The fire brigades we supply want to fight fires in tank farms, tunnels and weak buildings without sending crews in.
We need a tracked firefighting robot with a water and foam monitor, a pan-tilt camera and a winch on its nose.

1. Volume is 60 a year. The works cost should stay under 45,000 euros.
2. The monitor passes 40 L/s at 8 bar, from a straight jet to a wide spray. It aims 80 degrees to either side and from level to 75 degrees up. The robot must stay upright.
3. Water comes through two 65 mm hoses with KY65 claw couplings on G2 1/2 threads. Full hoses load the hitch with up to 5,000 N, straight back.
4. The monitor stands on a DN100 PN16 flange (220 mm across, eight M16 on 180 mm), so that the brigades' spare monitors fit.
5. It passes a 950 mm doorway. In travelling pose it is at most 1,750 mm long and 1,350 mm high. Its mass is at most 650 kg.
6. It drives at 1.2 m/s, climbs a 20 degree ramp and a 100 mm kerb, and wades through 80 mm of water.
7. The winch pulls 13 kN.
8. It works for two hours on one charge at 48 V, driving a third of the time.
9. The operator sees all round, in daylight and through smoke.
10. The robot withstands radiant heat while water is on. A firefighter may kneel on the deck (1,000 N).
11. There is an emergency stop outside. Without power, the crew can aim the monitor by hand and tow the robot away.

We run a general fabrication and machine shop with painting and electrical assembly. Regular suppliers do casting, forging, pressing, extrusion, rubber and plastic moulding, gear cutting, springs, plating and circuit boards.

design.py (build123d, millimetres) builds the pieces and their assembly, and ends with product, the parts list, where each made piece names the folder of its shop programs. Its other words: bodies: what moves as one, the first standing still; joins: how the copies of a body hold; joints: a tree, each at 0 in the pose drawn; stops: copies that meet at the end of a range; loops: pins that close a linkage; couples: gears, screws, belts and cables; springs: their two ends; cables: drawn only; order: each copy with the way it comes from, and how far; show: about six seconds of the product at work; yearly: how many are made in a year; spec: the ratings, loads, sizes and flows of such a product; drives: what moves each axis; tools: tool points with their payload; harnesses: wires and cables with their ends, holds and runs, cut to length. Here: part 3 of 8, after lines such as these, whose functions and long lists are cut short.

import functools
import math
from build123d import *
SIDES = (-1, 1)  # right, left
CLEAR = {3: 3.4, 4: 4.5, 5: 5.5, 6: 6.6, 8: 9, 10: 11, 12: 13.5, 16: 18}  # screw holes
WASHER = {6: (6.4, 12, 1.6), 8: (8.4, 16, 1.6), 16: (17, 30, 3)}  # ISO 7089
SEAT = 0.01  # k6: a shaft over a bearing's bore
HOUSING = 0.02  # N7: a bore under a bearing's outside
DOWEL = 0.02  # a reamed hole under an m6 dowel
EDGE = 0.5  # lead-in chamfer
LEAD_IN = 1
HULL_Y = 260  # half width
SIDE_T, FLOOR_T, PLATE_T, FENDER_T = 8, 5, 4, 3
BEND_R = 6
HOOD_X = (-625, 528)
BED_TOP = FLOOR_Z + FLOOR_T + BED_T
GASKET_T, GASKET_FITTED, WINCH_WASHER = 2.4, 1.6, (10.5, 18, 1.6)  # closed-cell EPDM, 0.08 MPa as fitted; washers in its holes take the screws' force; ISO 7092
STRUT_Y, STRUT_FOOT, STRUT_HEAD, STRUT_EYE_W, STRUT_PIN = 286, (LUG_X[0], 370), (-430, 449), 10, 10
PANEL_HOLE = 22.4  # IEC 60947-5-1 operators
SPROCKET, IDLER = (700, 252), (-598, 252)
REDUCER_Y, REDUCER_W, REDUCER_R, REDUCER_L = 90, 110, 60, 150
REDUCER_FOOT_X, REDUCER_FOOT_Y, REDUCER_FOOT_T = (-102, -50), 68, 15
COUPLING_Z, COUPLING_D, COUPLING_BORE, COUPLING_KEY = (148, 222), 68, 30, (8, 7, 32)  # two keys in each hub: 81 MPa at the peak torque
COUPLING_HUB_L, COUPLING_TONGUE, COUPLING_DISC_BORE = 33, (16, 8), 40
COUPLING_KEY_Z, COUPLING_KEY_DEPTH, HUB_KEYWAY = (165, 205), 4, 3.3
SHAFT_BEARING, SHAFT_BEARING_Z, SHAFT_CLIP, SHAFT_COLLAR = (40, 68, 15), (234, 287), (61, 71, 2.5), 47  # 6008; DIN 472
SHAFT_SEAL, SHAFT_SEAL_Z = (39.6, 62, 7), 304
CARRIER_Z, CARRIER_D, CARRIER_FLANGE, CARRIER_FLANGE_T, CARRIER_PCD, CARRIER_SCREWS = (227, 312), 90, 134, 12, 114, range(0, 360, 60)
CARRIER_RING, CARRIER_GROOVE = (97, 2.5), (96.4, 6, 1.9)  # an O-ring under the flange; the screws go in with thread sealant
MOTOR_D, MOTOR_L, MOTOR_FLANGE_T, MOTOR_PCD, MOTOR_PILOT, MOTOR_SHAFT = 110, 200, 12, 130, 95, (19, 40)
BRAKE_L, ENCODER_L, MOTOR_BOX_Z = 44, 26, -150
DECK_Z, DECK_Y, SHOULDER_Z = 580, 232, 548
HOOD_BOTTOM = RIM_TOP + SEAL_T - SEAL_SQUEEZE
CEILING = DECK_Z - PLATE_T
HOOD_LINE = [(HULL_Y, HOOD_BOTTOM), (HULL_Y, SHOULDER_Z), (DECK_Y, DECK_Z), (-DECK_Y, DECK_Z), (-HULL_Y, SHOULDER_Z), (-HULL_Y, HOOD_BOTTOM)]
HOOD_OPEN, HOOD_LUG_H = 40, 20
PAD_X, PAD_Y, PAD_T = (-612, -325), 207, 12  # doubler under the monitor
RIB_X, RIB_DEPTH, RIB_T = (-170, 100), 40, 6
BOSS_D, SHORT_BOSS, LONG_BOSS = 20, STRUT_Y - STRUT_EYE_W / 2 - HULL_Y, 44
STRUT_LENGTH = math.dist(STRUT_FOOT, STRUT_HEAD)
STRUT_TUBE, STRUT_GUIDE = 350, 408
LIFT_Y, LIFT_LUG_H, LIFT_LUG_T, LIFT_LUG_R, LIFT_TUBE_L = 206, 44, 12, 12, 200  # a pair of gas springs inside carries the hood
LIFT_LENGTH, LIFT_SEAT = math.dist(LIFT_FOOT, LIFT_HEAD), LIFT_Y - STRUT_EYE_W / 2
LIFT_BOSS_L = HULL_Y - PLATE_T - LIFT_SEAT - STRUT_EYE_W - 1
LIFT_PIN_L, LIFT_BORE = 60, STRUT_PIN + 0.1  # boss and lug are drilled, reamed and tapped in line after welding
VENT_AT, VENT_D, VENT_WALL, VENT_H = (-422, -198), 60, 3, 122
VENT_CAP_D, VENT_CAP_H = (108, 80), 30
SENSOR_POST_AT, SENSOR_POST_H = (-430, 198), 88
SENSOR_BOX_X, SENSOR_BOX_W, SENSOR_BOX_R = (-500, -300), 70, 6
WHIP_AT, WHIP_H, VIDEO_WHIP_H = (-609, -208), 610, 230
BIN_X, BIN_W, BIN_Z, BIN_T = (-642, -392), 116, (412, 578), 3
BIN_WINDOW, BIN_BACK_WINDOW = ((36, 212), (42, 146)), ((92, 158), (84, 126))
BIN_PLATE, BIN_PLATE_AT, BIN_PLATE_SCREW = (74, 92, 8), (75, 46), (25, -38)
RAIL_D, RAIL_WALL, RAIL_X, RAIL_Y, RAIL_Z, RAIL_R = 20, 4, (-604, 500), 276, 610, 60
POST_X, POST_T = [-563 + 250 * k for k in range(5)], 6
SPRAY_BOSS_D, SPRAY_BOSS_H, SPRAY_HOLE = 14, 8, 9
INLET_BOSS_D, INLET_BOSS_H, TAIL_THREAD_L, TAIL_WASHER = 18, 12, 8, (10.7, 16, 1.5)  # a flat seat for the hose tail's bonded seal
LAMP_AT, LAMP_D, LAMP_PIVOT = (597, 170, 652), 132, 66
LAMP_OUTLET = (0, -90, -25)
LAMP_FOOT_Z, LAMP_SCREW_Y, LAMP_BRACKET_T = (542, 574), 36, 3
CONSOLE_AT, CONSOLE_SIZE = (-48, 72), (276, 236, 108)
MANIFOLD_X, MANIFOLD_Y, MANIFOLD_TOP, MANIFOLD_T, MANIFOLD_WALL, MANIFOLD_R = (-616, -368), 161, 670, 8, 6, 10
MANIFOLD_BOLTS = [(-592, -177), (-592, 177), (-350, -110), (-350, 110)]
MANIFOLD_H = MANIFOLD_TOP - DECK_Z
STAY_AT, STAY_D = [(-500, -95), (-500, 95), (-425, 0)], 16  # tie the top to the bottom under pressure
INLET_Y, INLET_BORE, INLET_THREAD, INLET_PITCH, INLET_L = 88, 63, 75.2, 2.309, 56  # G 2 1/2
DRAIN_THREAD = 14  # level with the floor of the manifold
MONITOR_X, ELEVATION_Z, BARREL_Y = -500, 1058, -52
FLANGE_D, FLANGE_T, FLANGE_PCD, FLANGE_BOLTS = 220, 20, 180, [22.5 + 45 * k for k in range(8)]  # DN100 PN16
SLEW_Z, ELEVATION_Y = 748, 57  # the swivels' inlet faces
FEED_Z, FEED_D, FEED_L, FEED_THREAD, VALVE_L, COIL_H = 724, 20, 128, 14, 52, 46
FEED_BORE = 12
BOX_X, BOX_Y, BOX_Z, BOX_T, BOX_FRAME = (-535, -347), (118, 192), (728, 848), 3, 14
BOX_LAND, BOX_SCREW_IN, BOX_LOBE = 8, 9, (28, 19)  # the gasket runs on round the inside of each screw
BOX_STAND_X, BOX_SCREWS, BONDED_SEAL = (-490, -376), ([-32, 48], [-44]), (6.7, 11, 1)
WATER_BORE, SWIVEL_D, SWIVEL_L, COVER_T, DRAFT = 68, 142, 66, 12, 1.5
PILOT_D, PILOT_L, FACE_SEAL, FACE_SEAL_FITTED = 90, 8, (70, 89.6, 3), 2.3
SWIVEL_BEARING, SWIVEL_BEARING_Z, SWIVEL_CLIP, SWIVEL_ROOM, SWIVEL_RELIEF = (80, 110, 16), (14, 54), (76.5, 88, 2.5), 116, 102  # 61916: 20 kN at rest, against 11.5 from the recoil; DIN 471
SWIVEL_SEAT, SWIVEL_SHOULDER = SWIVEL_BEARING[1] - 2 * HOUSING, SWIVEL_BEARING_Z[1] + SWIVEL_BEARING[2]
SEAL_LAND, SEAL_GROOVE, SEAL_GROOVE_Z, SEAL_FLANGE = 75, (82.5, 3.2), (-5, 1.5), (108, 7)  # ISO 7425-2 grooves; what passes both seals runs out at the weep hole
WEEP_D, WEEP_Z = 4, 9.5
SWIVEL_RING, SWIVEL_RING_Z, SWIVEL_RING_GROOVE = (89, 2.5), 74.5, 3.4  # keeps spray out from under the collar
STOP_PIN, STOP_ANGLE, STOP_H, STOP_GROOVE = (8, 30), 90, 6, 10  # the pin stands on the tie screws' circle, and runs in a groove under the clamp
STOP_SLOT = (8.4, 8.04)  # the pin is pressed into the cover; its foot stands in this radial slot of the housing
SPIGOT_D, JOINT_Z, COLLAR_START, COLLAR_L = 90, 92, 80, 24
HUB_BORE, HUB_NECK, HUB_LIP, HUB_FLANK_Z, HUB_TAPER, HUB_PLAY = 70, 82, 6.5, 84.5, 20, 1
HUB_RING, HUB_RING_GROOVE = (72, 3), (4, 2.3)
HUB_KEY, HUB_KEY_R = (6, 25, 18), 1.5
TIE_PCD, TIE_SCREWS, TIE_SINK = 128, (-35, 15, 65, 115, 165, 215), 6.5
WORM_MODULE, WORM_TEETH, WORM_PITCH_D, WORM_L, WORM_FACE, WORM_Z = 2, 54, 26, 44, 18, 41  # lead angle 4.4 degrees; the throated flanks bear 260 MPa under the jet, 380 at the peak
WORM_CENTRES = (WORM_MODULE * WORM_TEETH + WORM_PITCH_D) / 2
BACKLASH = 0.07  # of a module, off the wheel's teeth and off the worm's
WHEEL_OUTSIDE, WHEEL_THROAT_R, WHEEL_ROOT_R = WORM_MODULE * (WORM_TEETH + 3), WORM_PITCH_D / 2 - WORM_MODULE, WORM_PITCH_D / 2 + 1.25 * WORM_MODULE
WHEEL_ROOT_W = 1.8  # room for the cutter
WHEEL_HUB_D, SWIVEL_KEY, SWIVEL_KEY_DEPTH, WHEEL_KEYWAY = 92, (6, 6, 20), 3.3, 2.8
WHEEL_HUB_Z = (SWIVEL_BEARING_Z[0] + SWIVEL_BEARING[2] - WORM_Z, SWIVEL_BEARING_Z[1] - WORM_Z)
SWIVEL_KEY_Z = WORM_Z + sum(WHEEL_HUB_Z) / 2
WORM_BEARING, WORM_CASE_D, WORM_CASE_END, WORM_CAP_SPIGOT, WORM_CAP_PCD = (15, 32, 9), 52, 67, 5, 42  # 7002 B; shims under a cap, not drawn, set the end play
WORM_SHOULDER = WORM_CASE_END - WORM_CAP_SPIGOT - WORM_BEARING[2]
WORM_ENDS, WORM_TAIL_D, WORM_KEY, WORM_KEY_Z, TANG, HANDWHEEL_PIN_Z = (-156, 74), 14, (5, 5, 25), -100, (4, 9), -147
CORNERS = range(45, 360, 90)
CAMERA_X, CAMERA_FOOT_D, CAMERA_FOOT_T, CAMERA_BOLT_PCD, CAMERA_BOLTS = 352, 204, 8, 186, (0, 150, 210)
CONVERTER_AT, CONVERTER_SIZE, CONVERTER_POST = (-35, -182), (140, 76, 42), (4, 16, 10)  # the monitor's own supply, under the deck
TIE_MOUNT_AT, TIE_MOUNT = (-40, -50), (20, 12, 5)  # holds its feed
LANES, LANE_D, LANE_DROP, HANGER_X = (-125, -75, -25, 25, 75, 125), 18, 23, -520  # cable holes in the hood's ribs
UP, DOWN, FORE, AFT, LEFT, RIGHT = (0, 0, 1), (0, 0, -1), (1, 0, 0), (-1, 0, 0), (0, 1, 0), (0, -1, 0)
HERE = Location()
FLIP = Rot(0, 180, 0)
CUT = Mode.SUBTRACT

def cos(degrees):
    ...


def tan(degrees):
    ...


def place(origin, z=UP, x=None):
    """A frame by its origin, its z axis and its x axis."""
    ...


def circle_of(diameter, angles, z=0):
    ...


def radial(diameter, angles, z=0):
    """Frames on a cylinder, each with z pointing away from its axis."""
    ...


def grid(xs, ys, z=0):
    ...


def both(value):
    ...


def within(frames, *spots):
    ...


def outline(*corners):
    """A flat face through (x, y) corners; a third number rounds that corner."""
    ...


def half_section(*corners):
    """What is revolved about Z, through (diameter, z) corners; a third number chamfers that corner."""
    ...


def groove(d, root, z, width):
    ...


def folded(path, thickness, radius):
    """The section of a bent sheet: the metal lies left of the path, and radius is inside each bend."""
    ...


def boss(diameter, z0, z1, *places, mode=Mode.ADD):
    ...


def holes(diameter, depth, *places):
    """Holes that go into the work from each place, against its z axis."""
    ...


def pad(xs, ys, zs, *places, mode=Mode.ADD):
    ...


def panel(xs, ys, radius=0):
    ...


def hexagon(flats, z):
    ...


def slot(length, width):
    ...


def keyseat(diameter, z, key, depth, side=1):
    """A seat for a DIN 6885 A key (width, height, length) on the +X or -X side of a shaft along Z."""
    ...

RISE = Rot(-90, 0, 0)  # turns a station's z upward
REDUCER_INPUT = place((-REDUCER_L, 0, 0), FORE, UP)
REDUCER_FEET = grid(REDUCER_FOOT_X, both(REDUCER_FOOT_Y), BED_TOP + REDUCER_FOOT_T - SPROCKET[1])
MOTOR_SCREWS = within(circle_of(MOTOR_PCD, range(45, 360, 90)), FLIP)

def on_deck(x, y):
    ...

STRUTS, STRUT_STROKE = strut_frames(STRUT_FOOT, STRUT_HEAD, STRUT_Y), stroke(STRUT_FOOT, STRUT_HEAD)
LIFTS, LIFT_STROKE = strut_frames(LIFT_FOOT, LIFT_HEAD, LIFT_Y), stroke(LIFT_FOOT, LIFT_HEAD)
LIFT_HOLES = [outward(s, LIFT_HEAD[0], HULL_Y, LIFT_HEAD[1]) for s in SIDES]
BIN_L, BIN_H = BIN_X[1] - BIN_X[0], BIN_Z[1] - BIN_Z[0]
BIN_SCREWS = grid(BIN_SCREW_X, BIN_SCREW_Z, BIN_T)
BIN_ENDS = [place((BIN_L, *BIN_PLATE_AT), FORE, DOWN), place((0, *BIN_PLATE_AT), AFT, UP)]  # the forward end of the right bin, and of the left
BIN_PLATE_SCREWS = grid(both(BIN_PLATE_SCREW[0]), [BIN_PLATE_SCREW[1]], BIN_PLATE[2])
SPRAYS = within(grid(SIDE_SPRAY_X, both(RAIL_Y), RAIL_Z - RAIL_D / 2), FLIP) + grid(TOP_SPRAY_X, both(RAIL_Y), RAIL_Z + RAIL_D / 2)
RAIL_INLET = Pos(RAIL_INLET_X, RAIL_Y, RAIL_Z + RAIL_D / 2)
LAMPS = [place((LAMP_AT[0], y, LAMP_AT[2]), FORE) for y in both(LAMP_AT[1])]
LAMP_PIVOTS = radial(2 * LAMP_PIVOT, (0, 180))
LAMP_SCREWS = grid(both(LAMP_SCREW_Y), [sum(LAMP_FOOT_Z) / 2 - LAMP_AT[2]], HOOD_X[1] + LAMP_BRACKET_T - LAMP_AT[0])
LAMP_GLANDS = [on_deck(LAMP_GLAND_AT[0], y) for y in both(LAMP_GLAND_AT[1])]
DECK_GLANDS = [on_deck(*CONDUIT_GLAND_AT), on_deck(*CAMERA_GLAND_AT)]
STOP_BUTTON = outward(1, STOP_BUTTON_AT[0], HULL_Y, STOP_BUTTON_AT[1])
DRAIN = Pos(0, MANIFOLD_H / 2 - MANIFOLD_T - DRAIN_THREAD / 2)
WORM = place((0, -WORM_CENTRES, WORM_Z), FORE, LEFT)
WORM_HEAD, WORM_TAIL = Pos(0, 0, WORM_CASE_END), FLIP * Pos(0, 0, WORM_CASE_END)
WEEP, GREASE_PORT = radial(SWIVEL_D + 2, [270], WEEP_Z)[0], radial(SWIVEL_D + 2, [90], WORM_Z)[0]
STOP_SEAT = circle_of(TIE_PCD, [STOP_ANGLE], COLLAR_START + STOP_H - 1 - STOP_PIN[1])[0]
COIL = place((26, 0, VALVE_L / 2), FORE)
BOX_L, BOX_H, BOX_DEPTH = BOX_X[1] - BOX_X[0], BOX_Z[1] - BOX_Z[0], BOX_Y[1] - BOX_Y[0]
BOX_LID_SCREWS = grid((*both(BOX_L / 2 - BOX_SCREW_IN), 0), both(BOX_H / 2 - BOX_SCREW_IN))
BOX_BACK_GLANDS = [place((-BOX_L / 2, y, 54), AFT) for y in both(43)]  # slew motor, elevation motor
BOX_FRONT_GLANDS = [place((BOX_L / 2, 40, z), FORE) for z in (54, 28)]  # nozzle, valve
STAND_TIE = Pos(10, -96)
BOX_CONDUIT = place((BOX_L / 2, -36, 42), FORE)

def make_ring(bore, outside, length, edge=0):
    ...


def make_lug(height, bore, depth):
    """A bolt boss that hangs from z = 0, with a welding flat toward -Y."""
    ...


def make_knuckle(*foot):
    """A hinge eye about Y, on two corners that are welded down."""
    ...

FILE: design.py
def carrier_blank():
    (start, end), bore, face = CARRIER_Z, SHAFT_BEARING[1] - HOUSING, HULL_Y + CARRIER_FLANGE_T
    shoulder, groove = SHAFT_BEARING_Z[1] + SHAFT_BEARING[2], (SHAFT_BEARING_Z[0] - SHAFT_CLIP[2] - 0.15, SHAFT_BEARING_Z[0])
    with BuildPart() as blank:
        revolve(half_section((bore, start, LEAD_IN), (CARRIER_D, start, LEAD_IN), (CARRIER_D, HULL_Y), (CARRIER_FLANGE, HULL_Y, EDGE), (CARRIER_FLANGE, face, LEAD_IN), (CARRIER_D - 4, face),
                             (CARRIER_D - 4, end, 2), (SHAFT_SEAL[1], end, 0.8), (SHAFT_SEAL[1], shoulder), (bore, shoulder),
                             (bore, groove[1]), (SHAFT_CLIP[1], groove[1]), (SHAFT_CLIP[1], groove[0]), (bore, groove[0])))
    return blank.part

def make_shaft_carrier():
    middle, width, depth = CARRIER_GROOVE
    with BuildPart() as carrier:
        add(carrier_blank())
        revolve(half_section(*groove(middle + width, middle - width, HULL_Y, depth)), mode=CUT)
        holes(CLEAR[8], CARRIER_FLANGE_T, *circle_of(CARRIER_PCD, CARRIER_SCREWS, HULL_Y + CARRIER_FLANGE_T))
    return carrier.part


def make_coupling():
    """One hub of an Oldham coupling, slotted across its inner face."""
    width, depth = COUPLING_TONGUE
    with BuildPart() as hub:
        add(make_ring(COUPLING_BORE, COUPLING_D, COUPLING_HUB_L, LEAD_IN))
        pad(both(COUPLING_BORE / 2 + HUB_KEYWAY), both(COUPLING_KEY[0] / 2), (0, COUPLING_HUB_L), mode=CUT)  # two DIN 6885 keyways
        pad(both(COUPLING_D), both(width / 2), (COUPLING_HUB_L - depth, COUPLING_HUB_L), Rot(0, 0, 45), mode=CUT)
    return hub.part


def make_coupling_disc():
    (width, depth), half = COUPLING_TONGUE, (COUPLING_Z[1] - COUPLING_Z[0]) / 2 - COUPLING_HUB_L
    with BuildPart() as disc:
        boss(COUPLING_D, *both(half + depth))
        for s in SIDES:
            pad(both(COUPLING_D), (width / 2, COUPLING_D), (s * half, s * (half + depth)), Rot(0, 0, -45 * s), Rot(0, 0, 180 - 45 * s), mode=CUT)
        boss(COUPLING_DISC_BORE, *both(half + depth), mode=CUT)
    return disc.part


def make_reducer_case():
    base, wall = BED_TOP - SPROCKET[1], 8
    with BuildPart() as case:
        extrude(Plane.XZ * outline((-REDUCER_L, -REDUCER_R), (REDUCER_R, -REDUCER_R, REDUCER_R - 1), (REDUCER_R, REDUCER_R, REDUCER_R - 1), (-REDUCER_L, REDUCER_R)), REDUCER_W / 2, both=True)
        feet = (REDUCER_FOOT_X[0] - 14, REDUCER_FOOT_X[1] + 14)
        pad(feet, both(REDUCER_W / 2), (base, 0))
        pad(feet, both(REDUCER_FOOT_Y + 12), (base, base + REDUCER_FOOT_T))
        boss(2 * (REDUCER_R - wall), *both(REDUCER_W / 2 - wall), RISE, mode=CUT)
        boss(40.1, *both(REDUCER_W), RISE, mode=CUT)
        boss(32.1, 0, REDUCER_L, REDUCER_INPUT, mode=CUT)
        boss(52.1, 20, 60, REDUCER_INPUT, mode=CUT)
        boss(MOTOR_PILOT + 0.05, 0, 4, REDUCER_INPUT, mode=CUT)
        holes(8, 18, *within([REDUCER_INPUT], *MOTOR_SCREWS))
        holes(CLEAR[10], REDUCER_FOOT_T, *REDUCER_FEET)
    return case.part


def make_reducer_output():
    """Output shaft and crown wheel."""
    start, back, end = REDUCER_Y - REDUCER_W / 2, REDUCER_Y - REDUCER_W / 2 + 8.2, sum(COUPLING_Z) / 2 - 1
    with BuildPart() as output:
        revolve(half_section((0, start), (40, start), (40, back), (100, back), (100, REDUCER_Y - 16.5), (40, REDUCER_Y - 16.5), (40, COUPLING_Z[0]),
                             (COUPLING_BORE - 0.02, COUPLING_Z[0]), (COUPLING_BORE - 0.02, end, LEAD_IN), (0, end)))
        for s in SIDES:
            keyseat(COUPLING_BORE, COUPLING_KEY_Z[0], COUPLING_KEY, COUPLING_KEY_DEPTH, s)
    return output.part


def make_reducer_pinion():
    with BuildPart() as pinion:
        boss(32, 6, REDUCER_L - 24)
        boss(52, 20.1, 59.9)  # its bearings
        boss(MOTOR_SHAFT[0], 0, MOTOR_SHAFT[1] + 1, mode=CUT)
        pad((0, 12.3), both(3), (0, MOTOR_SHAFT[1] + 1), mode=CUT)
    return pinion.part


def make_motor_stator():
    with BuildPart() as stator:
        extrude(panel(both(MOTOR_D / 2 + 1), both(MOTOR_D / 2 + 1), 8), -MOTOR_FLANGE_T)
        boss(MOTOR_D, -MOTOR_L, 0)
        boss(MOTOR_PILOT, 0, 3)
        pad((0, MOTOR_D / 2 + 26), both(24), (MOTOR_BOX_Z, MOTOR_BOX_Z + 56))  # terminal box
        boss(61, 16 - MOTOR_L, -16, mode=CUT)
        boss(MOTOR_SHAFT[0] + 0.1, -MOTOR_L, 3, mode=CUT)
        boss(CLEAR[8], 0, MOTOR_FLANGE_T, *MOTOR_SCREWS, mode=CUT)
    return stator.part


def make_motor_rotor():
    with BuildPart() as rotor:
        boss(MOTOR_SHAFT[0], -MOTOR_L - BRAKE_L - 10, MOTOR_SHAFT[1])
        boss(60, 16.2 - MOTOR_L, -16.2)
        boss(80, -MOTOR_L - 8, -MOTOR_L - 0.3)  # brake disc
        pad((0, 12), both(3), (10, MOTOR_SHAFT[1] - 2))  # key
    return rotor.part


def make_motor_brake():
    with BuildPart() as brake:
        revolve(half_section((84, 0), (103, 0), (103, -BRAKE_L, 2), (24, -BRAKE_L), (24, -8.3), (84, -8.3)))
        boss(10, 48, 68, Rot(0, 0, 22) * place((0, 0, -BRAKE_L / 2), FORE))  # frees the brake for towing
        sockets("Motor brake")
    return brake.part


def make_motor_encoder():
    with BuildPart() as encoder:
        revolve(half_section((20, 0), (58, 0), (58, -ENCODER_L, 2), (0, -ENCODER_L), (0, -11), (20, -11)))
        sockets("Motor encoder")
    return encoder.part


# ---------------------------------------------------------------- Hood
def make_hood():
    with BuildPart() as hood:
        extrude(Plane.YZ.offset(HOOD_X[0] + PLATE_T) * folded(HOOD_LINE, PLATE_T, BEND_R), HOOD_X[1] - HOOD_X[0] - 2 * PLATE_T)
        holes(CLEAR[12], PLATE_T, *[on_deck(*at) for at in MANIFOLD_BOLTS])
        holes(40, PLATE_T, on_deck(*VENT_AT), on_deck(*SENSOR_POST_AT))
        holes(20, PLATE_T, *DECK_GLANDS)
        holes(12, PLATE_T, on_deck(*WHIP_AT), *LAMP_GLANDS)
        holes(CLEAR[8], PLATE_T, *within([on_deck(CAMERA_X, 0)], *circle_of(CAMERA_BOLT_PCD, CAMERA_BOLTS)))
        holes(STRUT_PIN + 3, PLATE_T, *LIFT_HOLES)
        holes(PANEL_HOLE, PLATE_T, STOP_BUTTON)
    return hood.part


def make_hood_back():
    with BuildPart() as end:
        extrude(Plane.YZ * outline(HOOD_LINE[0], *[(*corner, BEND_R + PLATE_T) for corner in HOOD_LINE[1:-1]], HOOD_LINE[-1]), PLATE_T)
    return end.part


def make_hood_front():
    with BuildPart() as front:
        add(make_hood_back())
        holes(CLEAR[8], PLATE_T, *[place((PLATE_T, *tuple(screw.position)[1:]), FORE) for screw in within(LAMPS, *LAMP_SCREWS)])
    return front.part


def make_hood_rib():
    half = [(DECK_Y - 8, CEILING), (HULL_Y - 8, SHOULDER_Z - 4), (HULL_Y - 8, CEILING - RIB_DEPTH)]
    with BuildPart() as rib:
        extrude(Plane.YZ * outline(*half, *[(-y, z) for y, z in half[::-1]]), RIB_T / 2, both=True)
        holes(LANE_D, RIB_T, *[place((RIB_T / 2, y, CEILING - LANE_DROP), FORE) for y in LANES])
    return rib.part


def make_cable_hanger():
    with BuildPart() as hanger:
        extrude(Plane.YZ * panel(both(LANES[-1] + LANE_D), (CEILING - RIB_DEPTH, CEILING), 2), RIB_T / 2, both=True)
        holes(LANE_D, RIB_T, *[place((RIB_T / 2, y, CEILING - LANE_DROP), FORE) for y in LANES])
    return hanger.part


def make_monitor_pad():
    with BuildPart() as doubler:
        extrude(panel(PAD_X, both(PAD_Y), 30), -PAD_T)
        for x, y in (VENT_AT, SENSOR_POST_AT):
            extrude(Pos(x, y) * panel(both(40), both(40), 12), -PAD_T, mode=CUT)
        holes(12, PAD_T, *[Pos(*at) for at in MANIFOLD_BOLTS])
    return doubler.part


def make_hood_lug():
    return make_lug(HOOD_LUG_H, CLEAR[10], HOOD_LUG_H)


def make_hood_knuckle():
    return make_knuckle((HOOD_X[0], HOOD_BOTTOM + 1.5), (HOOD_X[0], HOOD_BOTTOM + 50))


def make_tie_mount():
    length, width, height = TIE_MOUNT
    with BuildPart() as mount:
        pad(both(width / 2), both(length / 2), (0, height))
        pad(both(width / 2), both(4), (0, height - 2), mode=CUT)
    return mount.part


def make_converter_post():
    return make_ring(*CONVERTER_POST)


def make_short_boss():
    return make_ring(8, BOSS_D, SHORT_BOSS)


def make_long_boss():
    return make_ring(8, BOSS_D, LONG_BOSS)


def make_vent_pipe():
    with BuildPart() as pipe:
        add(make_ring(VENT_D - 2 * VENT_WALL, VENT_D, VENT_H))
        holes(16, 3 * VENT_WALL, *radial(VENT_D, range(0, 360, 90), VENT_H - 14))
    return pipe.part


def make_vent_cap():
    (wide, narrow), rim = VENT_CAP_D, PLATE_T - VENT_CAP_H
    with BuildPart() as cap:
        revolve(half_section((0, 0), (narrow - 4, 0), (wide - 6, rim), (wide, rim), (wide, rim + 7), (narrow, PLATE_T), (0, PLATE_T)))
    return cap.part


def make_sensor_post():
    return make_ring(VENT_D - 2 * VENT_WALL, VENT_D, SENSOR_POST_H)


def make_sensor_box():
    with BuildPart() as box:
        with BuildSketch(Plane.YZ.offset(SENSOR_BOX_X[0] - SENSOR_POST_AT[0])):
            RectangleRounded(SENSOR_BOX_W, SENSOR_BOX_W, SENSOR_BOX_R)
            RectangleRounded(SENSOR_BOX_W - 2 * PLATE_T, SENSOR_BOX_W - 2 * PLATE_T, SENSOR_BOX_R - PLATE_T, mode=CUT)
        extrude(amount=SENSOR_BOX_X[1] - SENSOR_BOX_X[0])
        holes(12, PLATE_T, Pos(0, 0, SENSOR_BOX_W / 2))
        holes(25, PLATE_T, FLIP * Pos(0, 0, SENSOR_BOX_W / 2))
    return box.part


def make_sensor_box_back():
    with BuildPart() as end:
        extrude(panel(both(SENSOR_BOX_W / 2), both(SENSOR_BOX_W / 2), SENSOR_BOX_R), -PLATE_T)
    return end.part


def make_sensor_box_front():
    with BuildPart() as end:
        add(make_sensor_box_back())
        holes(20, PLATE_T, HERE)
    return end.part


def make_gas_sensor():
    with BuildPart() as sensor:
        boss(20, -10, 0)
        extrude(panel(both(28), both(34), 8), 52)
        for spot in radial(56, (0, 180), 14) + radial(56, (0, 180), 38) + [place((x, 0, 52), UP, LEFT) for x in both(11)]:
            extrude(spot * slot(40, 11), -6, mode=CUT)  # windows of the splash guard
    return sensor.part


def make_whip(height, coil, ribs=0):
    with BuildPart() as whip:
        revolve(half_section((0, -14), (12, -14), (12, 0), (20, 0), (20, 12, 2), (8, 20), (4, 24), (4, coil), (12, coil, 2), (12, coil + 36, 2), (3, coil + 36),
                             (3, height - 10), (5, height - 10), (5, height, 1), (0, height)))
        for k in range(ribs):  # turns of the sprung foot
            revolve(half_section(*groove(13, 8, coil + 4 + 5 * k, 2)), mode=CUT)
    return whip.part


def make_bin_shell():
    with BuildPart() as shell:
        extrude(Pos(0, 0, BIN_T) * folded([(0, BIN_H), (0, 0), (BIN_L, 0), (BIN_L, BIN_H)], BIN_T, BIN_T), BIN_W - 2 * BIN_T)
        holes(3, BIN_PLATE[2] + BIN_T, *within(BIN_ENDS, *BIN_PLATE_SCREWS))
        extrude(Plane.XZ * panel((50, BIN_L - 50), (40, BIN_W - 40), 4), -BIN_T, mode=CUT)  # drain
    return shell.part


def make_bin_plate():
    width, height, thickness = BIN_PLATE
    with BuildPart() as plate:
        extrude(panel(both(width / 2), both(height / 2), 3), thickness)
        holes(CLEAR[3], thickness, *BIN_PLATE_SCREWS)
    return plate.part


def bin_wall(window):
    with BuildPart() as wall:
        extrude(outline((0, BIN_H), (0, 0, 2 * BIN_T), (BIN_L, 0, 2 * BIN_T), (BIN_L, BIN_H)), BIN_T)
        extrude(panel(*window, 4), BIN_T, mode=CUT)
    return wall.part


def make_bin_front():
    return bin_wall(BIN_WINDOW)


def make_bin_back():
    with BuildPart() as back:
        add(bin_wall(BIN_BACK_WINDOW))
        holes(CLEAR[8], BIN_T, *BIN_SCREWS)
    return back.part


def make_sprinkler_rail():
    back, front = RAIL_X
    with BuildPart() as rail:
        with BuildLine(Plane.XY.offset(RAIL_Z)):
            FilletPolyline((back, -RAIL_Y), (front, -RAIL_Y), (front, RAIL_Y), (back, RAIL_Y), radius=RAIL_R)
        with BuildSketch(Plane((back, -RAIL_Y, RAIL_Z), DOWN, FORE)):
            Circle(RAIL_D / 2)
            Circle(RAIL_D / 2 - RAIL_WALL, mode=CUT)
        sweep()
        holes(SPRAY_HOLE, RAIL_D / 2, *SPRAYS, RAIL_INLET)
        holes(14, 18, *[place((back, y, RAIL_Z), AFT) for y in both(RAIL_Y)])
    return rail.part


def make_spray_boss():
    with BuildPart() as seat:
        revolve(half_section((6, 1 - RAIL_WALL), (SPRAY_HOLE - 0.1, 1 - RAIL_WALL), (SPRAY_HOLE - 0.1, 0), (SPRAY_BOSS_D, 0), (SPRAY_BOSS_D, SPRAY_BOSS_H, EDGE), (6, SPRAY_BOSS_H)))
    return seat.part


def inlet_boss_blank():
    return Pos(0, 0, -RAIL_WALL) * make_ring(SPRAY_HOLE, INLET_BOSS_D, INLET_BOSS_H + RAIL_WALL)


def make_inlet_boss():
    """Saddled onto the rail."""
    with BuildPart() as seat:
        add(inlet_boss_blank())
        boss(RAIL_D, *both(INLET_BOSS_D), place((0, 0, -RAIL_D / 2), FORE), mode=CUT)
        boss(10, -RAIL_WALL, INLET_BOSS_H, mode=CUT)
    return seat.part


def make_rail_post():
    foot = [(HULL_Y + share * (DECK_Y - HULL_Y), SHOULDER_Z + share * (DECK_Z - SHOULDER_Z)) for share in (0.8, 0.1)]
    with BuildPart() as post:
        with BuildSketch(Plane.YZ):
            add(outline(*foot, (RAIL_Y + 11, RAIL_Z - 7), (RAIL_Y - 12, RAIL_Z + 3)))
            with Locations((RAIL_Y, RAIL_Z)):
                Circle(RAIL_D / 2, mode=CUT)
            add(panel((RAIL_Y - RAIL_D, RAIL_Y), (RAIL_Z - 1, RAIL_Z + RAIL_D)), mode=CUT)
        extrude(amount=POST_T / 2, both=True)
    return post.part


def make_fitting(d, length, flats, height, nose, bore):
    """A screwed plug, spray nozzle or hose tail: thread, hexagon and a round nose."""
    with BuildPart() as fitting:
        boss(d, -length, 0)
        extrude(hexagon(flats, 0), height)
        revolve(half_section((0, height), (0.8 * flats, height), (0.8 * flats, height + nose, 1.5), (0, height + nose)))
        if bore:
            boss(bore, -length, height + nose, mode=CUT)
    return fitting.part


def strut_eye(z, toward):
    across = place((0, 0, z), FORE)
    boss(20, *both(STRUT_EYE_W / 2 - 0.2), across)
    pad(both(4), both(6), (z, z + 22 * toward))
    boss(10.1, *both(STRUT_EYE_W), across, mode=CUT)


def make_strut_tube():
    with BuildPart() as tube:
        revolve(half_section((0, 20), (22, 20, 3), (22, STRUT_TUBE), (18, STRUT_TUBE), (18, 30), (0, 30)))
        strut_eye(0, 1)
    return tube.part


def make_strut_guide():
    with BuildPart() as guide:
        revolve(half_section((10.1, STRUT_TUBE), (26, STRUT_TUBE, 2), (26, STRUT_TUBE + 16, 2), (20, STRUT_TUBE + 16), (20, STRUT_TUBE + 20), (23, STRUT_TUBE + 20),
                             (23, STRUT_TUBE + 34), (17, STRUT_TUBE + 36), (15, STRUT_GUIDE), (10.1, STRUT_GUIDE)))
    return guide.part


def make_strut_rod():
    piston = STRUT_TUBE - STRUT_STROKE
    with BuildPart() as rod:
        revolve(half_section((0, piston - 14), (17.9, piston - 14), (17.9, piston), (10, piston), (10, STRUT_LENGTH - 18), (0, STRUT_LENGTH - 18)))
        strut_eye(STRUT_LENGTH, -1)
    return rod.part


def make_lift_tube():
    top, mouth = LIFT_LENGTH - 20, LIFT_LENGTH - 20 - LIFT_TUBE_L
    with BuildPart() as tube:
        revolve(half_section((14.1, mouth), (28, mouth, 2), (28, top, 3), (0, top), (0, top - 10), (24, top - 10), (24, mouth + 20), (14.1, mouth + 20)))
        strut_eye(LIFT_LENGTH, -1)
    return tube.part


def make_lift_rod():
    piston = LIFT_LENGTH - LIFT_TUBE_L + LIFT_STROKE
    with BuildPart() as rod:
        revolve(half_section((0, 18), (14, 18), (14, piston), (23.9, piston), (23.9, piston + 14), (0, piston + 14)))
        strut_eye(0, 1)
    return rod.part


def make_lift_lug():
    with BuildPart() as lug:
        with BuildSketch():
            add(outline((-2 * LIFT_LUG_R, -LIFT_LUG_H), (2 * LIFT_LUG_R, -LIFT_LUG_H), (LIFT_LUG_R, 0), (-LIFT_LUG_R, 0)))
            Circle(LIFT_LUG_R)
        extrude(amount=-LIFT_LUG_T)
        holes(8, LIFT_LUG_T, HERE)
    return lug.part


def make_lift_boss():
    """Guides the upper pin in from outside, and carries its outer end."""
    return make_ring(LIFT_BORE, BOSS_D, LIFT_BOSS_L)


def make_lamp():
    with BuildPart() as lamp:
        revolve(half_section((0, -60), (112, -60, 5), (112, -44), (84, -44), (84, 10), (LAMP_D, 10, 3), (LAMP_D, 56, 4), (108, 56), (108, 46), (100, 46), (44, 16), (0, 16)))
        pad((40, 60), both(2), (-44, 10), *[Rot(0, 0, a) for a in range(0, 360, 15)])  # cooling fins
        pad((LAMP_D / 2 - 1.5, LAMP_D), both(2), (14, 51), *[Rot(0, 0, a + 5) for a in range(0, 360, 10)], mode=CUT)  # grip of the bezel
        boss(24, -26, 0, *LAMP_PIVOTS)
        holes(8, 16, *LAMP_PIVOTS)
        boss(26, -52, -3, place(LAMP_OUTLET, RIGHT))  # cable entry
        sockets("Lamp")
    return lamp.part


def make_lamp_glass():
    with BuildPart() as glass:
        boss(108, 46, 52)
    return glass.part


def make_lamp_bracket():
    half, back = LAMP_PIVOT + LAMP_BRACKET_T, HOOD_X[1] - LAMP_AT[0]
    low, high = (z - LAMP_AT[2] for z in LAMP_FOOT_Z)
    with BuildPart() as bracket:
        extrude(Plane.XZ.offset(-20) * folded([(-half, 20), (-half, back), (half, back), (half, 20)], LAMP_BRACKET_T, LAMP_BRACKET_T), 20 - low)
        extrude(Plane.YZ * outline((low, back), (high, back), (high, back + 8), (19, -4, 8), (-1, 19, 8), (low, back + 16)), half, both=True, mode=Mode.INTERSECT)
        boss(CLEAR[8], 0, LAMP_BRACKET_T, *LAMP_PIVOTS, mode=CUT)
        holes(CLEAR[8], LAMP_BRACKET_T, *LAMP_SCREWS)
    return bracket.part


def make_console():
    length, width, height = CONSOLE_SIZE
    x, y = length / 2, width / 2
    with BuildPart() as console:
        pad(both(x - 8), both(y - 4), (0, 72))
        chamfer(console.edges().group_by(Axis.Z)[-1], 10)
        extrude(Pos(0, 0, 30) * (panel(both(x), both(y)) - panel(both(x - 10), both(y - 6))), 2, mode=CUT)  # seam between the case's halves
        pad(both(x + 3), both(3), (4, 60), *grid([0], range(-72, 73, 48)))  # ribs on the ends
        for s in SIDES:  # guard frames
            guard = Plane.YZ.offset(s * (x - 6))
            extrude(guard * panel(both(y), (0, height), 14), 6, both=True)
            extrude(guard * panel(both(y - 14), (66, height - 12), 8), 6, both=True, mode=CUT)
            boss(24, 72, 104, Pos(s * (x - 38), y - 60))  # joystick
        extrude(Pos(0, -25, 72) * panel(both(84), both(66), 22), 12)  # screen lid
        extrude(Pos(0, -25, 84) * panel(both(70), both(52), 12), -4, mode=CUT)
        pad(both(72), (y - 56, y - 20), (72, 88))
        boss(13, 88, 102, *grid(range(-60, 61, 24), [y - 38]))  # switches
        pad(both(24), (-y - 2, -y + 16), (32, 76))  # clasp
        pad(both(19), (-y - 2, -y - 1), (38, 70), mode=CUT)
        pad(both(11), (-y - 1, -y + 6), (6, 28), *grid((-96, 0, 96), [0]))
        boss(8, 0, 2, *[place((at, -y - 1, 17), RIGHT) for at in (-96, 0, 96)])  # the latches' studs
    return console.part


# ---------------------------------------------------------------- Manifold
def manifold_plan():
    back, corner = MANIFOLD_X[0] + MANIFOLD_T, MANIFOLD_R + MANIFOLD_WALL
    return outline((back, -MANIFOLD_Y), (MANIFOLD_X[1], -MANIFOLD_Y, corner), (MANIFOLD_X[1], MANIFOLD_Y, corner), (back, MANIFOLD_Y))


def make_manifold_bottom():
    with BuildPart() as bottom:
        with BuildSketch():
            add(manifold_plan())
            for x, y in MANIFOLD_BOLTS:
                add(Pos(x, y) * Rot(0, 0, 180 if x > MANIFOLD_X[1] else -math.copysign(90, y)) * panel((-15, 30), both(15), 10))
                with Locations((x, y)):
                    Circle(CLEAR[12] / 2, mode=CUT)
        extrude(amount=MANIFOLD_T)
    return bottom.part


def make_manifold_wall():
    back, front = MANIFOLD_X[0] + MANIFOLD_T, MANIFOLD_X[1]
    with BuildPart() as wall:
        extrude(folded([(back, -MANIFOLD_Y), (front, -MANIFOLD_Y), (front, MANIFOLD_Y), (back, MANIFOLD_Y)], MANIFOLD_WALL, MANIFOLD_R), MANIFOLD_H - 2 * MANIFOLD_T)
    return wall.part


def make_manifold_top():
    with BuildPart() as top:
        extrude(manifold_plan(), -MANIFOLD_T)
        holes(100, MANIFOLD_T, Pos(MONITOR_X, 0))
        holes(STAY_D + 0.4, MANIFOLD_T, *[Pos(*at) for at in STAY_AT])
    return top.part


def make_manifold_stay():
    with BuildPart() as stay:
        boss(STAY_D, 0, MANIFOLD_H - MANIFOLD_T - 3)  # stops short for the plug weld
    return stay.part


def make_manifold_back():
    with BuildPart() as back:
        extrude(panel(both(MANIFOLD_Y), both(MANIFOLD_H / 2), 2), -MANIFOLD_T)
        holes(INLET_BORE, MANIFOLD_T, *grid(both(INLET_Y), [0]))
        holes(DRAIN_THREAD, MANIFOLD_T, DRAIN)
    return back.part


def make_manifold_flange():
    with BuildPart() as flange:
        add(make_ring(100, FLANGE_D, FLANGE_T))
        holes(16, FLANGE_T, *circle_of(FLANGE_PCD, FLANGE_BOLTS, FLANGE_T))
    return flange.part


def make_inlet_nipple():
    root = INLET_THREAD - 4
    with BuildPart() as nipple:
        revolve(half_section((INLET_BORE, 0), (78, 0), (78, INLET_L - 24), (root, INLET_L - 24), (root, INLET_L - 19), (INLET_THREAD, INLET_L - 19), (INLET_THREAD, INLET_L, 1.6), (INLET_BORE, INLET_L)))
    return nipple.part


def make_hose_coupling():
    with BuildPart() as coupling:
        revolve(half_section((INLET_THREAD, -18), (90, -18, 2), (90, 14), (86, 14), (86, 18), (98, 18, 2), (98, 44, 2), (INLET_BORE, 44), (INLET_BORE, 0), (INLET_THREAD, 0)))
        for turn in (HERE, Rot(0, 0, 180)):  # claws
            revolve(turn * Rot(0, 0, 60) * half_section((88, 40), (104, 40), (104, 60, 2), (84, 60), (84, 55), (94, 55), (94, 44), (88, 44)), revolution_arc=60)
    return coupling.part


def make_monitor_base():
    """z = 0 is the face that the slew swivel stands on."""
    foot, floor = MANIFOLD_TOP + FLANGE_T - SLEW_Z, -PILOT_L - FACE_SEAL_FITTED
    with BuildPart() as base:
        revolve(half_section((100, foot + FACE_SEAL_FITTED), (140, foot + FACE_SEAL_FITTED), (140, foot), (FLANGE_D, foot, LEAD_IN), (FLANGE_D, foot + FLANGE_T, LEAD_IN), (SWIVEL_D, foot + FLANGE_T),
                             (SWIVEL_D, 0, LEAD_IN), (PILOT_D, 0, LEAD_IN), (PILOT_D, floor), (WATER_BORE, floor), (WATER_BORE, foot + FLANGE_T)))
        holes(CLEAR[16], FLANGE_T, *circle_of(FLANGE_PCD, FLANGE_BOLTS, foot + FLANGE_T))
        holes(6, 14, *circle_of(TIE_PCD, TIE_SCREWS))
        feed = radial(SWIVEL_D, [90], FEED_Z - SLEW_Z)
        holes(FEED_D, FEED_THREAD + 6, *feed)
        holes(FEED_D - 1.5, SWIVEL_D / 2, *feed)
    return base.part


def make_flange_gasket():
    return make_ring(102, 139.6, FACE_SEAL[2])


def make_face_seal():
    return make_ring(*FACE_SEAL)


def make_feed_pipe():
    return make_ring(FEED_BORE, FEED_D, FEED_L)


def make_spray_valve():
    with BuildPart() as valve:
        extrude(hexagon(27, 0), VALVE_L)
        pad((0, 26), both(20), (6, VALVE_L - 6))
        extrude(COIL * hexagon(14, 0), COIL_H)  # armature tube and its nut
        boss(20, COIL_H, COIL_H + 5, COIL)
        boss(24, -6, 0)
        extrude(hexagon(27, -6), -14)  # union nut
        boss(FEED_D + 0.4, -20, 0, mode=CUT)
        boss(9, 0, VALVE_L, mode=CUT)
        boss(FEED_D, 0, FEED_THREAD + 2, mode=CUT)
        holes(10, 8, Pos(0, 0, VALVE_L))
    return valve.part


def make_valve_coil():
    with BuildPart() as coil:
        extrude(COIL * panel(both(17), both(20), 5), COIL_H)
        extrude(COIL * hexagon(14, 0), COIL_H, mode=CUT)
        sockets("Valve coil")
    return coil.part


def make_box_stand():
    with BuildPart() as stand:
        extrude(panel([x - sum(BOX_X) / 2 for x in BOX_STAND_X], (MANIFOLD_TOP - sum(BOX_Z) / 2, BOX_SCREWS[1][0] + 12), 2), -MANIFOLD_WALL)
        holes(6, MANIFOLD_WALL, *grid(*BOX_SCREWS))
        extrude([STAND_TIE * Pos(0, y) * slot(12, 7) for y in both(6.5)], -MANIFOLD_WALL, mode=CUT)
    return stand.part


def make_box_shell():
    half = BOX_H / 2
    with BuildPart() as shell:
        extrude(Plane.YZ * folded([(-half, BOX_DEPTH), (-half, 0), (half, 0), (half, BOX_DEPTH)], BOX_T, BOX_T), BOX_L / 2 - PLATE_T, both=True)
        holes(CLEAR[6], BOX_T, *grid(*BOX_SCREWS, BOX_T))
    return shell.part


def box_end(x):
    half = BOX_H / 2
    return Plane.YZ.offset(x) * outline((-half, BOX_DEPTH), (-half, 0, 2 * BOX_T), (half, 0, 2 * BOX_T), (half, BOX_DEPTH))


def make_box_back():
    with BuildPart() as end:
        extrude(box_end(-BOX_L / 2), PLATE_T)
        holes(12, PLATE_T, *BOX_BACK_GLANDS)
    return end.part


def make_box_front():
    with BuildPart() as end:
        extrude(box_end(BOX_L / 2), -PLATE_T)
        holes(12, PLATE_T, *BOX_FRONT_GLANDS)
        holes(20, PLATE_T, BOX_CONDUIT)
    return end.part


def box_cover(thickness, hole, window):
    with BuildPart() as cover:
        extrude(panel(both(BOX_L / 2), both(BOX_H / 2), 3), -thickness)
        holes(hole, thickness, *BOX_LID_SCREWS)
        if window:
            x, y, (width, depth) = BOX_L / 2 - BOX_LAND, BOX_H / 2 - BOX_LAND, BOX_LOBE
            half = [(x, y - 2 * BOX_FRAME, 4), (x - 2 * BOX_FRAME, y, 4), (width / 2, y, 4), (width / 4, BOX_H / 2 - depth, 4)]
            half += [(-a, b, r) for a, b, r in half[::-1]]
            extrude(outline(*half, *[(-a, -b, r) for a, b, r in half]), -thickness, mode=CUT)
    return cover.part


def make_box_frame():
    return box_cover(PLATE_T, 4, True)


def make_box_gasket():
    return box_cover(GASKET_T, WASHER[6][1] + 0.4, True)


def make_box_lid():
    return box_cover(BOX_T, CLEAR[4], False)


# ---------------------------------------------------------------- Worm sets
def lead_angle(module, pitch_d):
    return math.degrees(math.atan(module / pitch_d))

def worm_grooves(module, pitch_d, length):
    """The turns of a single-start right-hand groove, which passes +X at z = 0."""
    lead, root, over = math.pi * module, pitch_d - 2.5 * module, pitch_d + 2.2 * module
    half = [lead / 4 + BACKLASH * module / 2 + (d - pitch_d) / 2 * tan(20) for d in (root, over)]
    section = half_section((root, -half[0]), (over, -half[1]), (over, half[1]), (root, half[0]))
    turn = Solid.sweep(section, Wire([Edge.make_helix(lead, lead, pitch_d / 2)]), is_frenet=True)
    count = math.ceil(length / 2 / lead + 0.5)
    return [Pos(0, 0, k * lead) * turn for k in range(-count, count)]


def wheel_teeth(module, teeth, pitch_d, face):
    """Involute teeth about z = 0, slanted to the worm's lead; one tooth points along +X."""
    helix = lead_angle(module, pitch_d)
    pitch = module * teeth / 2 / cos(helix)
    base, root, tip = pitch * cos(20), pitch - 1.25 * module, pitch + module

    def involute(r):
        return math.tan(roll := math.acos(min(base / r, 1))) - roll

    def flank(k, s, r):
        half = (math.pi / 2 - BACKLASH) / teeth + involute(pitch) - involute(r)
        return Vector(r, 0).rotate(Axis.Z, 360 * k / teeth + s * math.degrees(half))

    edges = []
    for k in range(teeth):
        edges += [Edge.make_three_point_arc(*[flank(k, -1, r) for r in (root, pitch, tip)]), Edge.make_line(flank(k, -1, tip), flank(k, 1, tip)),
                  Edge.make_three_point_arc(*[flank(k, 1, r) for r in (tip, pitch, root)]), Edge.make_line(flank(k, 1, root), flank(k + 1, -1, root))]
    section, twist = Wire(edges), math.degrees(face / 2 * tan(helix) / pitch)
    return Solid.make_loft([Pos(0, 0, s * face / 2) * Rot(0, 0, s * twist) * section for s in SIDES], ruled=True)


def worm_shaft_blank():
    (tail, head), seat, tip, neck = WORM_ENDS, WORM_BEARING[0] + SEAT, WORM_PITCH_D + 2 * WORM_MODULE, 20
    outside = WORM_SHOULDER + WORM_BEARING[2] + 1
    with BuildPart() as blank:
        revolve(half_section((0, tail), (WORM_TAIL_D - 0.03, tail, EDGE), (WORM_TAIL_D - 0.03, -outside - 1), (seat, -outside), (seat, -WORM_SHOULDER), (neck, -WORM_SHOULDER), (neck, -WORM_L / 2),
                             (tip, -WORM_L / 2), (tip, WORM_L / 2), (neck, WORM_L / 2), (neck, WORM_SHOULDER), (seat, WORM_SHOULDER), (seat, head, EDGE), (0, head)))
    return blank.part


def make_worm_shaft():
    with BuildPart() as worm:
        add(worm_shaft_blank())
        for turn in worm_grooves(WORM_MODULE, WORM_PITCH_D, WORM_L):
            add(turn, mode=CUT)
        keyseat(WORM_TAIL_D, WORM_KEY_Z, WORM_KEY, 3)
        pad(both(WORM_PITCH_D), both(TANG[0] / 2 + 0.05), (WORM_ENDS[1] - TANG[1], WORM_ENDS[1]), mode=CUT)
        boss(4 - DOWEL, *both(WORM_TAIL_D), place((0, 0, HANDWHEEL_PIN_Z), FORE), mode=CUT)
    return worm.part


def wheel_tip(module, teeth, pitch_d):
    return module * (teeth / cos(lead_angle(module, pitch_d)) + 2)


def worm_wheel_hub():
    bore, (low, high) = SWIVEL_BEARING[0] + 0.1, WHEEL_HUB_Z
    revolve(half_section((bore, low, EDGE), (WHEEL_HUB_D, low), (WHEEL_HUB_D, high), (bore, high, EDGE)))


def worm_wheel_blank():
    half = WORM_FACE / 2
    with BuildPart() as blank:
        revolve(half_section((WHEEL_HUB_D, -half), (WHEEL_OUTSIDE, -half), (WHEEL_OUTSIDE, half), (WHEEL_HUB_D, half)))
        worm_wheel_hub()
    return blank.part


def round_worm(r, z):
    """How near the wheel's axis a circle about the worm's axis comes, at z across the face."""
    return WORM_CENTRES - math.sqrt(r * r - z * z)


def throat_edge():
    return math.sqrt(WHEEL_THROAT_R ** 2 - (WORM_CENTRES - WHEEL_OUTSIDE / 2) ** 2)


def throated_flank(z, side, radius):
    """The angle from +X of a gap's flank, as the worm's thread generates it at z across the face."""
    pitch, low, high = WORM_MODULE * WORM_TEETH / 2, round_worm(WHEEL_ROOT_R, z), radius
    if radius <= low:
        return math.degrees((side * WHEEL_ROOT_W + WORM_MODULE * math.asin(z / WHEEL_ROOT_R)) / 2 / pitch)
    for _ in range(30):
        height = (low + high) / 2
        off = WORM_CENTRES - height
        r = math.hypot(off, z)
        touch = (pitch - height) / (side * tan(20) * off / r + WORM_MODULE / 2 * z / r ** 2)
        low, high = (height, high) if math.hypot(height, touch) < radius else (low, height)
    across = side * (WORM_MODULE * (math.pi / 4 + BACKLASH / 2) + (WORM_PITCH_D / 2 - r) * tan(20)) + WORM_MODULE / 2 * math.atan2(z, off)
    return math.degrees(math.atan2(touch, height) + (across - touch) / pitch)


def throated_section(z):
    """The wheel's teeth at z across the face; one points along +X."""
    root, tip, edges = round_worm(WHEEL_ROOT_R, z), min(round_worm(WHEEL_THROAT_R, z), WHEEL_OUTSIDE / 2), []
    flanks = {s: [Vector(r, 0, z).rotate(Axis.Z, throated_flank(z, s, r)) for r in (root, (root + tip) / 2, tip)] for s in SIDES}
    for k in range(WORM_TEETH):
        up, down, beyond = ([p.rotate(Axis.Z, 360 * (k + gap) / WORM_TEETH) for p in flanks[s]] for gap, s in ((-0.5, 1), (0.5, -1), (0.5, 1)))
        edges += [Edge.make_three_point_arc(*up), Edge.make_line(up[2], down[2]), Edge.make_three_point_arc(*down[::-1]), Edge.make_line(down[0], beyond[0])]
    return Wire(edges)


def make_worm_wheel():
    """Throated: its teeth wrap round the worm, so that the flanks meet along lines."""
    bands = (-WORM_FACE / 2, *both(throat_edge()), WORM_FACE / 2)
    teeth = [Solid.make_loft([throated_section(z) for z in (low, (low + high) / 2, high)]) for low, high in zip(bands, bands[1:])]
    with BuildPart() as wheel:
        add(teeth[0].fuse(*teeth[1:], glue=True))
        boss(WHEEL_HUB_D, *both(WORM_FACE), mode=CUT)
        worm_wheel_hub()
        pad((0, SWIVEL_BEARING[0] / 2 + WHEEL_KEYWAY), both(SWIVEL_KEY[0] / 2), WHEEL_HUB_Z, mode=CUT)  # DIN 6885 keyway
    return wheel.part


# ---------------------------------------------------------------- Swivels
def swivel_casting(stock=0):
    """The housing's outside, parted through the worm's axis."""
    low, high = -stock, SWIVEL_L + stock
    with BuildPart() as casting:
        revolve(half_section((0, low), (SWIVEL_D - 2 * (WORM_Z - low) * tan(DRAFT) + 2, low), (SWIVEL_D + 2, WORM_Z), (SWIVEL_D - 2 * (high - WORM_Z) * tan(DRAFT) + 2, high), (0, high)))
        end, crown = WORM_CASE_END + stock, WORM_CASE_END + 1.6 * stock
        revolve(WORM * Rot(0, 0, 10) * half_section((0, -crown), (WORM_CASE_D, -end), (WORM_CASE_D, end), (0, crown)), Axis(WORM))
    return casting.part


def make_swivel_housing():
    seat, floor, (recess, depth) = SWIVEL_BEARING_Z[0], SWIVEL_BEARING_Z[0] + SWIVEL_BEARING[2], SEAL_FLANGE
    with BuildPart() as housing:
        add(swivel_casting())
        split(bisect_by=Plane.XY.offset(SWIVEL_L), keep=Keep.BOTTOM)
        revolve(half_section((0, 0), (recess + 2 * EDGE, 0), (recess, EDGE), (recess, depth), (SWIVEL_RELIEF, depth), (SWIVEL_RELIEF, seat), (SWIVEL_SEAT, seat), (SWIVEL_SEAT, floor, EDGE),
                             (SWIVEL_ROOM, floor), (SWIVEL_ROOM, SWIVEL_L), (0, SWIVEL_L)), mode=CUT)
        boss(WORM_BEARING[1], *both(WORM_CASE_END), WORM, mode=CUT)
        holes(CLEAR[6], SWIVEL_L, *circle_of(TIE_PCD, TIE_SCREWS, SWIVEL_L))
        holes(4, 10, *within(within([WORM], WORM_HEAD, WORM_TAIL), *circle_of(WORM_CAP_PCD, CORNERS)))
        extrude(STOP_SEAT * Rot(0, 0, STOP_ANGLE) * slot(*STOP_SLOT), STOP_PIN[1], mode=CUT)
        holes(WEEP_D, 24, WEEP)
        holes(10, 18, GREASE_PORT)
    return housing.part


def make_seal_carrier():
    """Keeps the water off the aluminium, and centres the housing on what it stands on."""
    bore, (flange, height) = SEAL_LAND + 0.3, SEAL_FLANGE
    grooves = [corner for z in SEAL_GROOVE_Z for corner in groove(bore, SEAL_GROOVE[0], z, SEAL_GROOVE[1])]
    with BuildPart() as carrier:
        revolve(half_section((bore, -PILOT_L), (PILOT_D - 0.06, -PILOT_L, EDGE), (PILOT_D - 0.06, 0), (flange - 0.05, 0), (flange - 0.05, height, EDGE), (bore, height), *grooves[::-1]))
    return carrier.part


def make_grease_nipple():
    with BuildPart() as nipple:
        revolve(half_section((0, -8), (10, -8), (10, 4), (6, 4), (6, 7), (10, 7), (10, 9, EDGE), (0, 9)))
        extrude(hexagon(11, 0), 4)
    return nipple.part


def make_swivel_cover():
    low, top, bore = SWIVEL_BEARING_Z[1], SWIVEL_L + COVER_T, SPIGOT_D + 0.5
    wiper = groove(bore, SWIVEL_RING[0] + 2 * SWIVEL_RING[1], SWIVEL_RING_Z - SWIVEL_RING_GROOVE / 2, SWIVEL_RING_GROOVE)
    with BuildPart() as cover:
        revolve(half_section((SWIVEL_SEAT, low, EDGE), (SWIVEL_ROOM - 0.05, low, LEAD_IN), (SWIVEL_ROOM - 0.05, SWIVEL_L), (SWIVEL_D, SWIVEL_L), (SWIVEL_D, top, LEAD_IN), (bore, top), *wiper[::-1],
                             (bore, SWIVEL_SHOULDER + 1), (SWIVEL_RELIEF, SWIVEL_SHOULDER + 1), (SWIVEL_RELIEF, SWIVEL_SHOULDER), (SWIVEL_SEAT, SWIVEL_SHOULDER)))
        holes(CLEAR[6], COVER_T, *circle_of(TIE_PCD, TIE_SCREWS, top))
        holes(10.5, TIE_SINK, *circle_of(TIE_PCD, TIE_SCREWS, top))
        boss(STOP_PIN[0] - DOWEL, 0, STOP_PIN[1], STOP_SEAT, mode=CUT)
    return cover.part


def hub_flank(d, rim=None):
    """A corner on the cone that the clamp wedges against; with rim, on the square shoulder that is turned first."""
    return d, HUB_FLANK_Z + ((rim or d) - HUB_NECK) / 2 * tan(HUB_TAPER)


def spindle_blank(square=False):
    seat, clip, start, hub = SWIVEL_BEARING[0] + SEAT, SWIVEL_BEARING_Z[0], 1 - PILOT_L, SPIGOT_D - 0.05
    neck = [(hub, COLLAR_START - HUB_PLAY), (HUB_NECK, COLLAR_START - HUB_PLAY), hub_flank(HUB_NECK), hub_flank(hub, square and HUB_NECK)]
    with BuildPart() as blank:
        revolve(half_section((WATER_BORE, start), (SEAL_LAND, start, LEAD_IN), (SEAL_LAND, SEAL_FLANGE[1] + 1), (seat, SEAL_FLANGE[1] + 1, EDGE),
                             *groove(seat, SWIVEL_CLIP[0], clip - SWIVEL_CLIP[2] - 0.15, SWIVEL_CLIP[2] + 0.15), (seat, SWIVEL_SHOULDER),
                             (hub, SWIVEL_SHOULDER, LEAD_IN), *neck, (hub, JOINT_Z, EDGE), (WATER_BORE, JOINT_Z)))
    return blank.part


def make_swivel_spindle():
    middle, (width, depth) = sum(HUB_RING), HUB_RING_GROOVE
    with BuildPart() as spindle:
        add(spindle_blank())
        keyseat(SWIVEL_BEARING[0], SWIVEL_KEY_Z, SWIVEL_KEY, SWIVEL_KEY_DEPTH)
        revolve(half_section(*groove(middle + width, middle - width, JOINT_Z - depth, depth)), mode=CUT)
        pad((HUB_NECK / 2, SPIGOT_D), both(HUB_KEY[0] / 2), (HUB_FLANK_Z, JOINT_Z), HERE, Rot(0, 0, 180), mode=CUT)
    return spindle.part


def clamp_blank(square=False):
    """The turned ring that half a clamp is cut from."""
    bore, recess, top = HUB_NECK + HUB_PLAY, SPIGOT_D + HUB_PLAY, COLLAR_START + COLLAR_L
    with BuildPart() as ring:
        revolve(half_section((bore, COLLAR_START, EDGE), (SWIVEL_D, COLLAR_START, EDGE), (SWIVEL_D, top, 2), (bore, top, EDGE),
                             (bore, JOINT_Z + HUB_LIP), (recess, JOINT_Z + HUB_LIP), hub_flank(recess), hub_flank(bore, square and recess)))
    return ring.part


def stop_arc(end):
    """The stop pin's way under the clamp, as the joint turns from 0 to this end of its range."""
    turn = end - math.copysign(math.degrees((STOP_GROOVE - STOP_PIN[0]) / TIE_PCD), end)
    return circle_of(TIE_PCD, (STOP_ANGLE, STOP_ANGLE - turn / 2, STOP_ANGLE - turn))
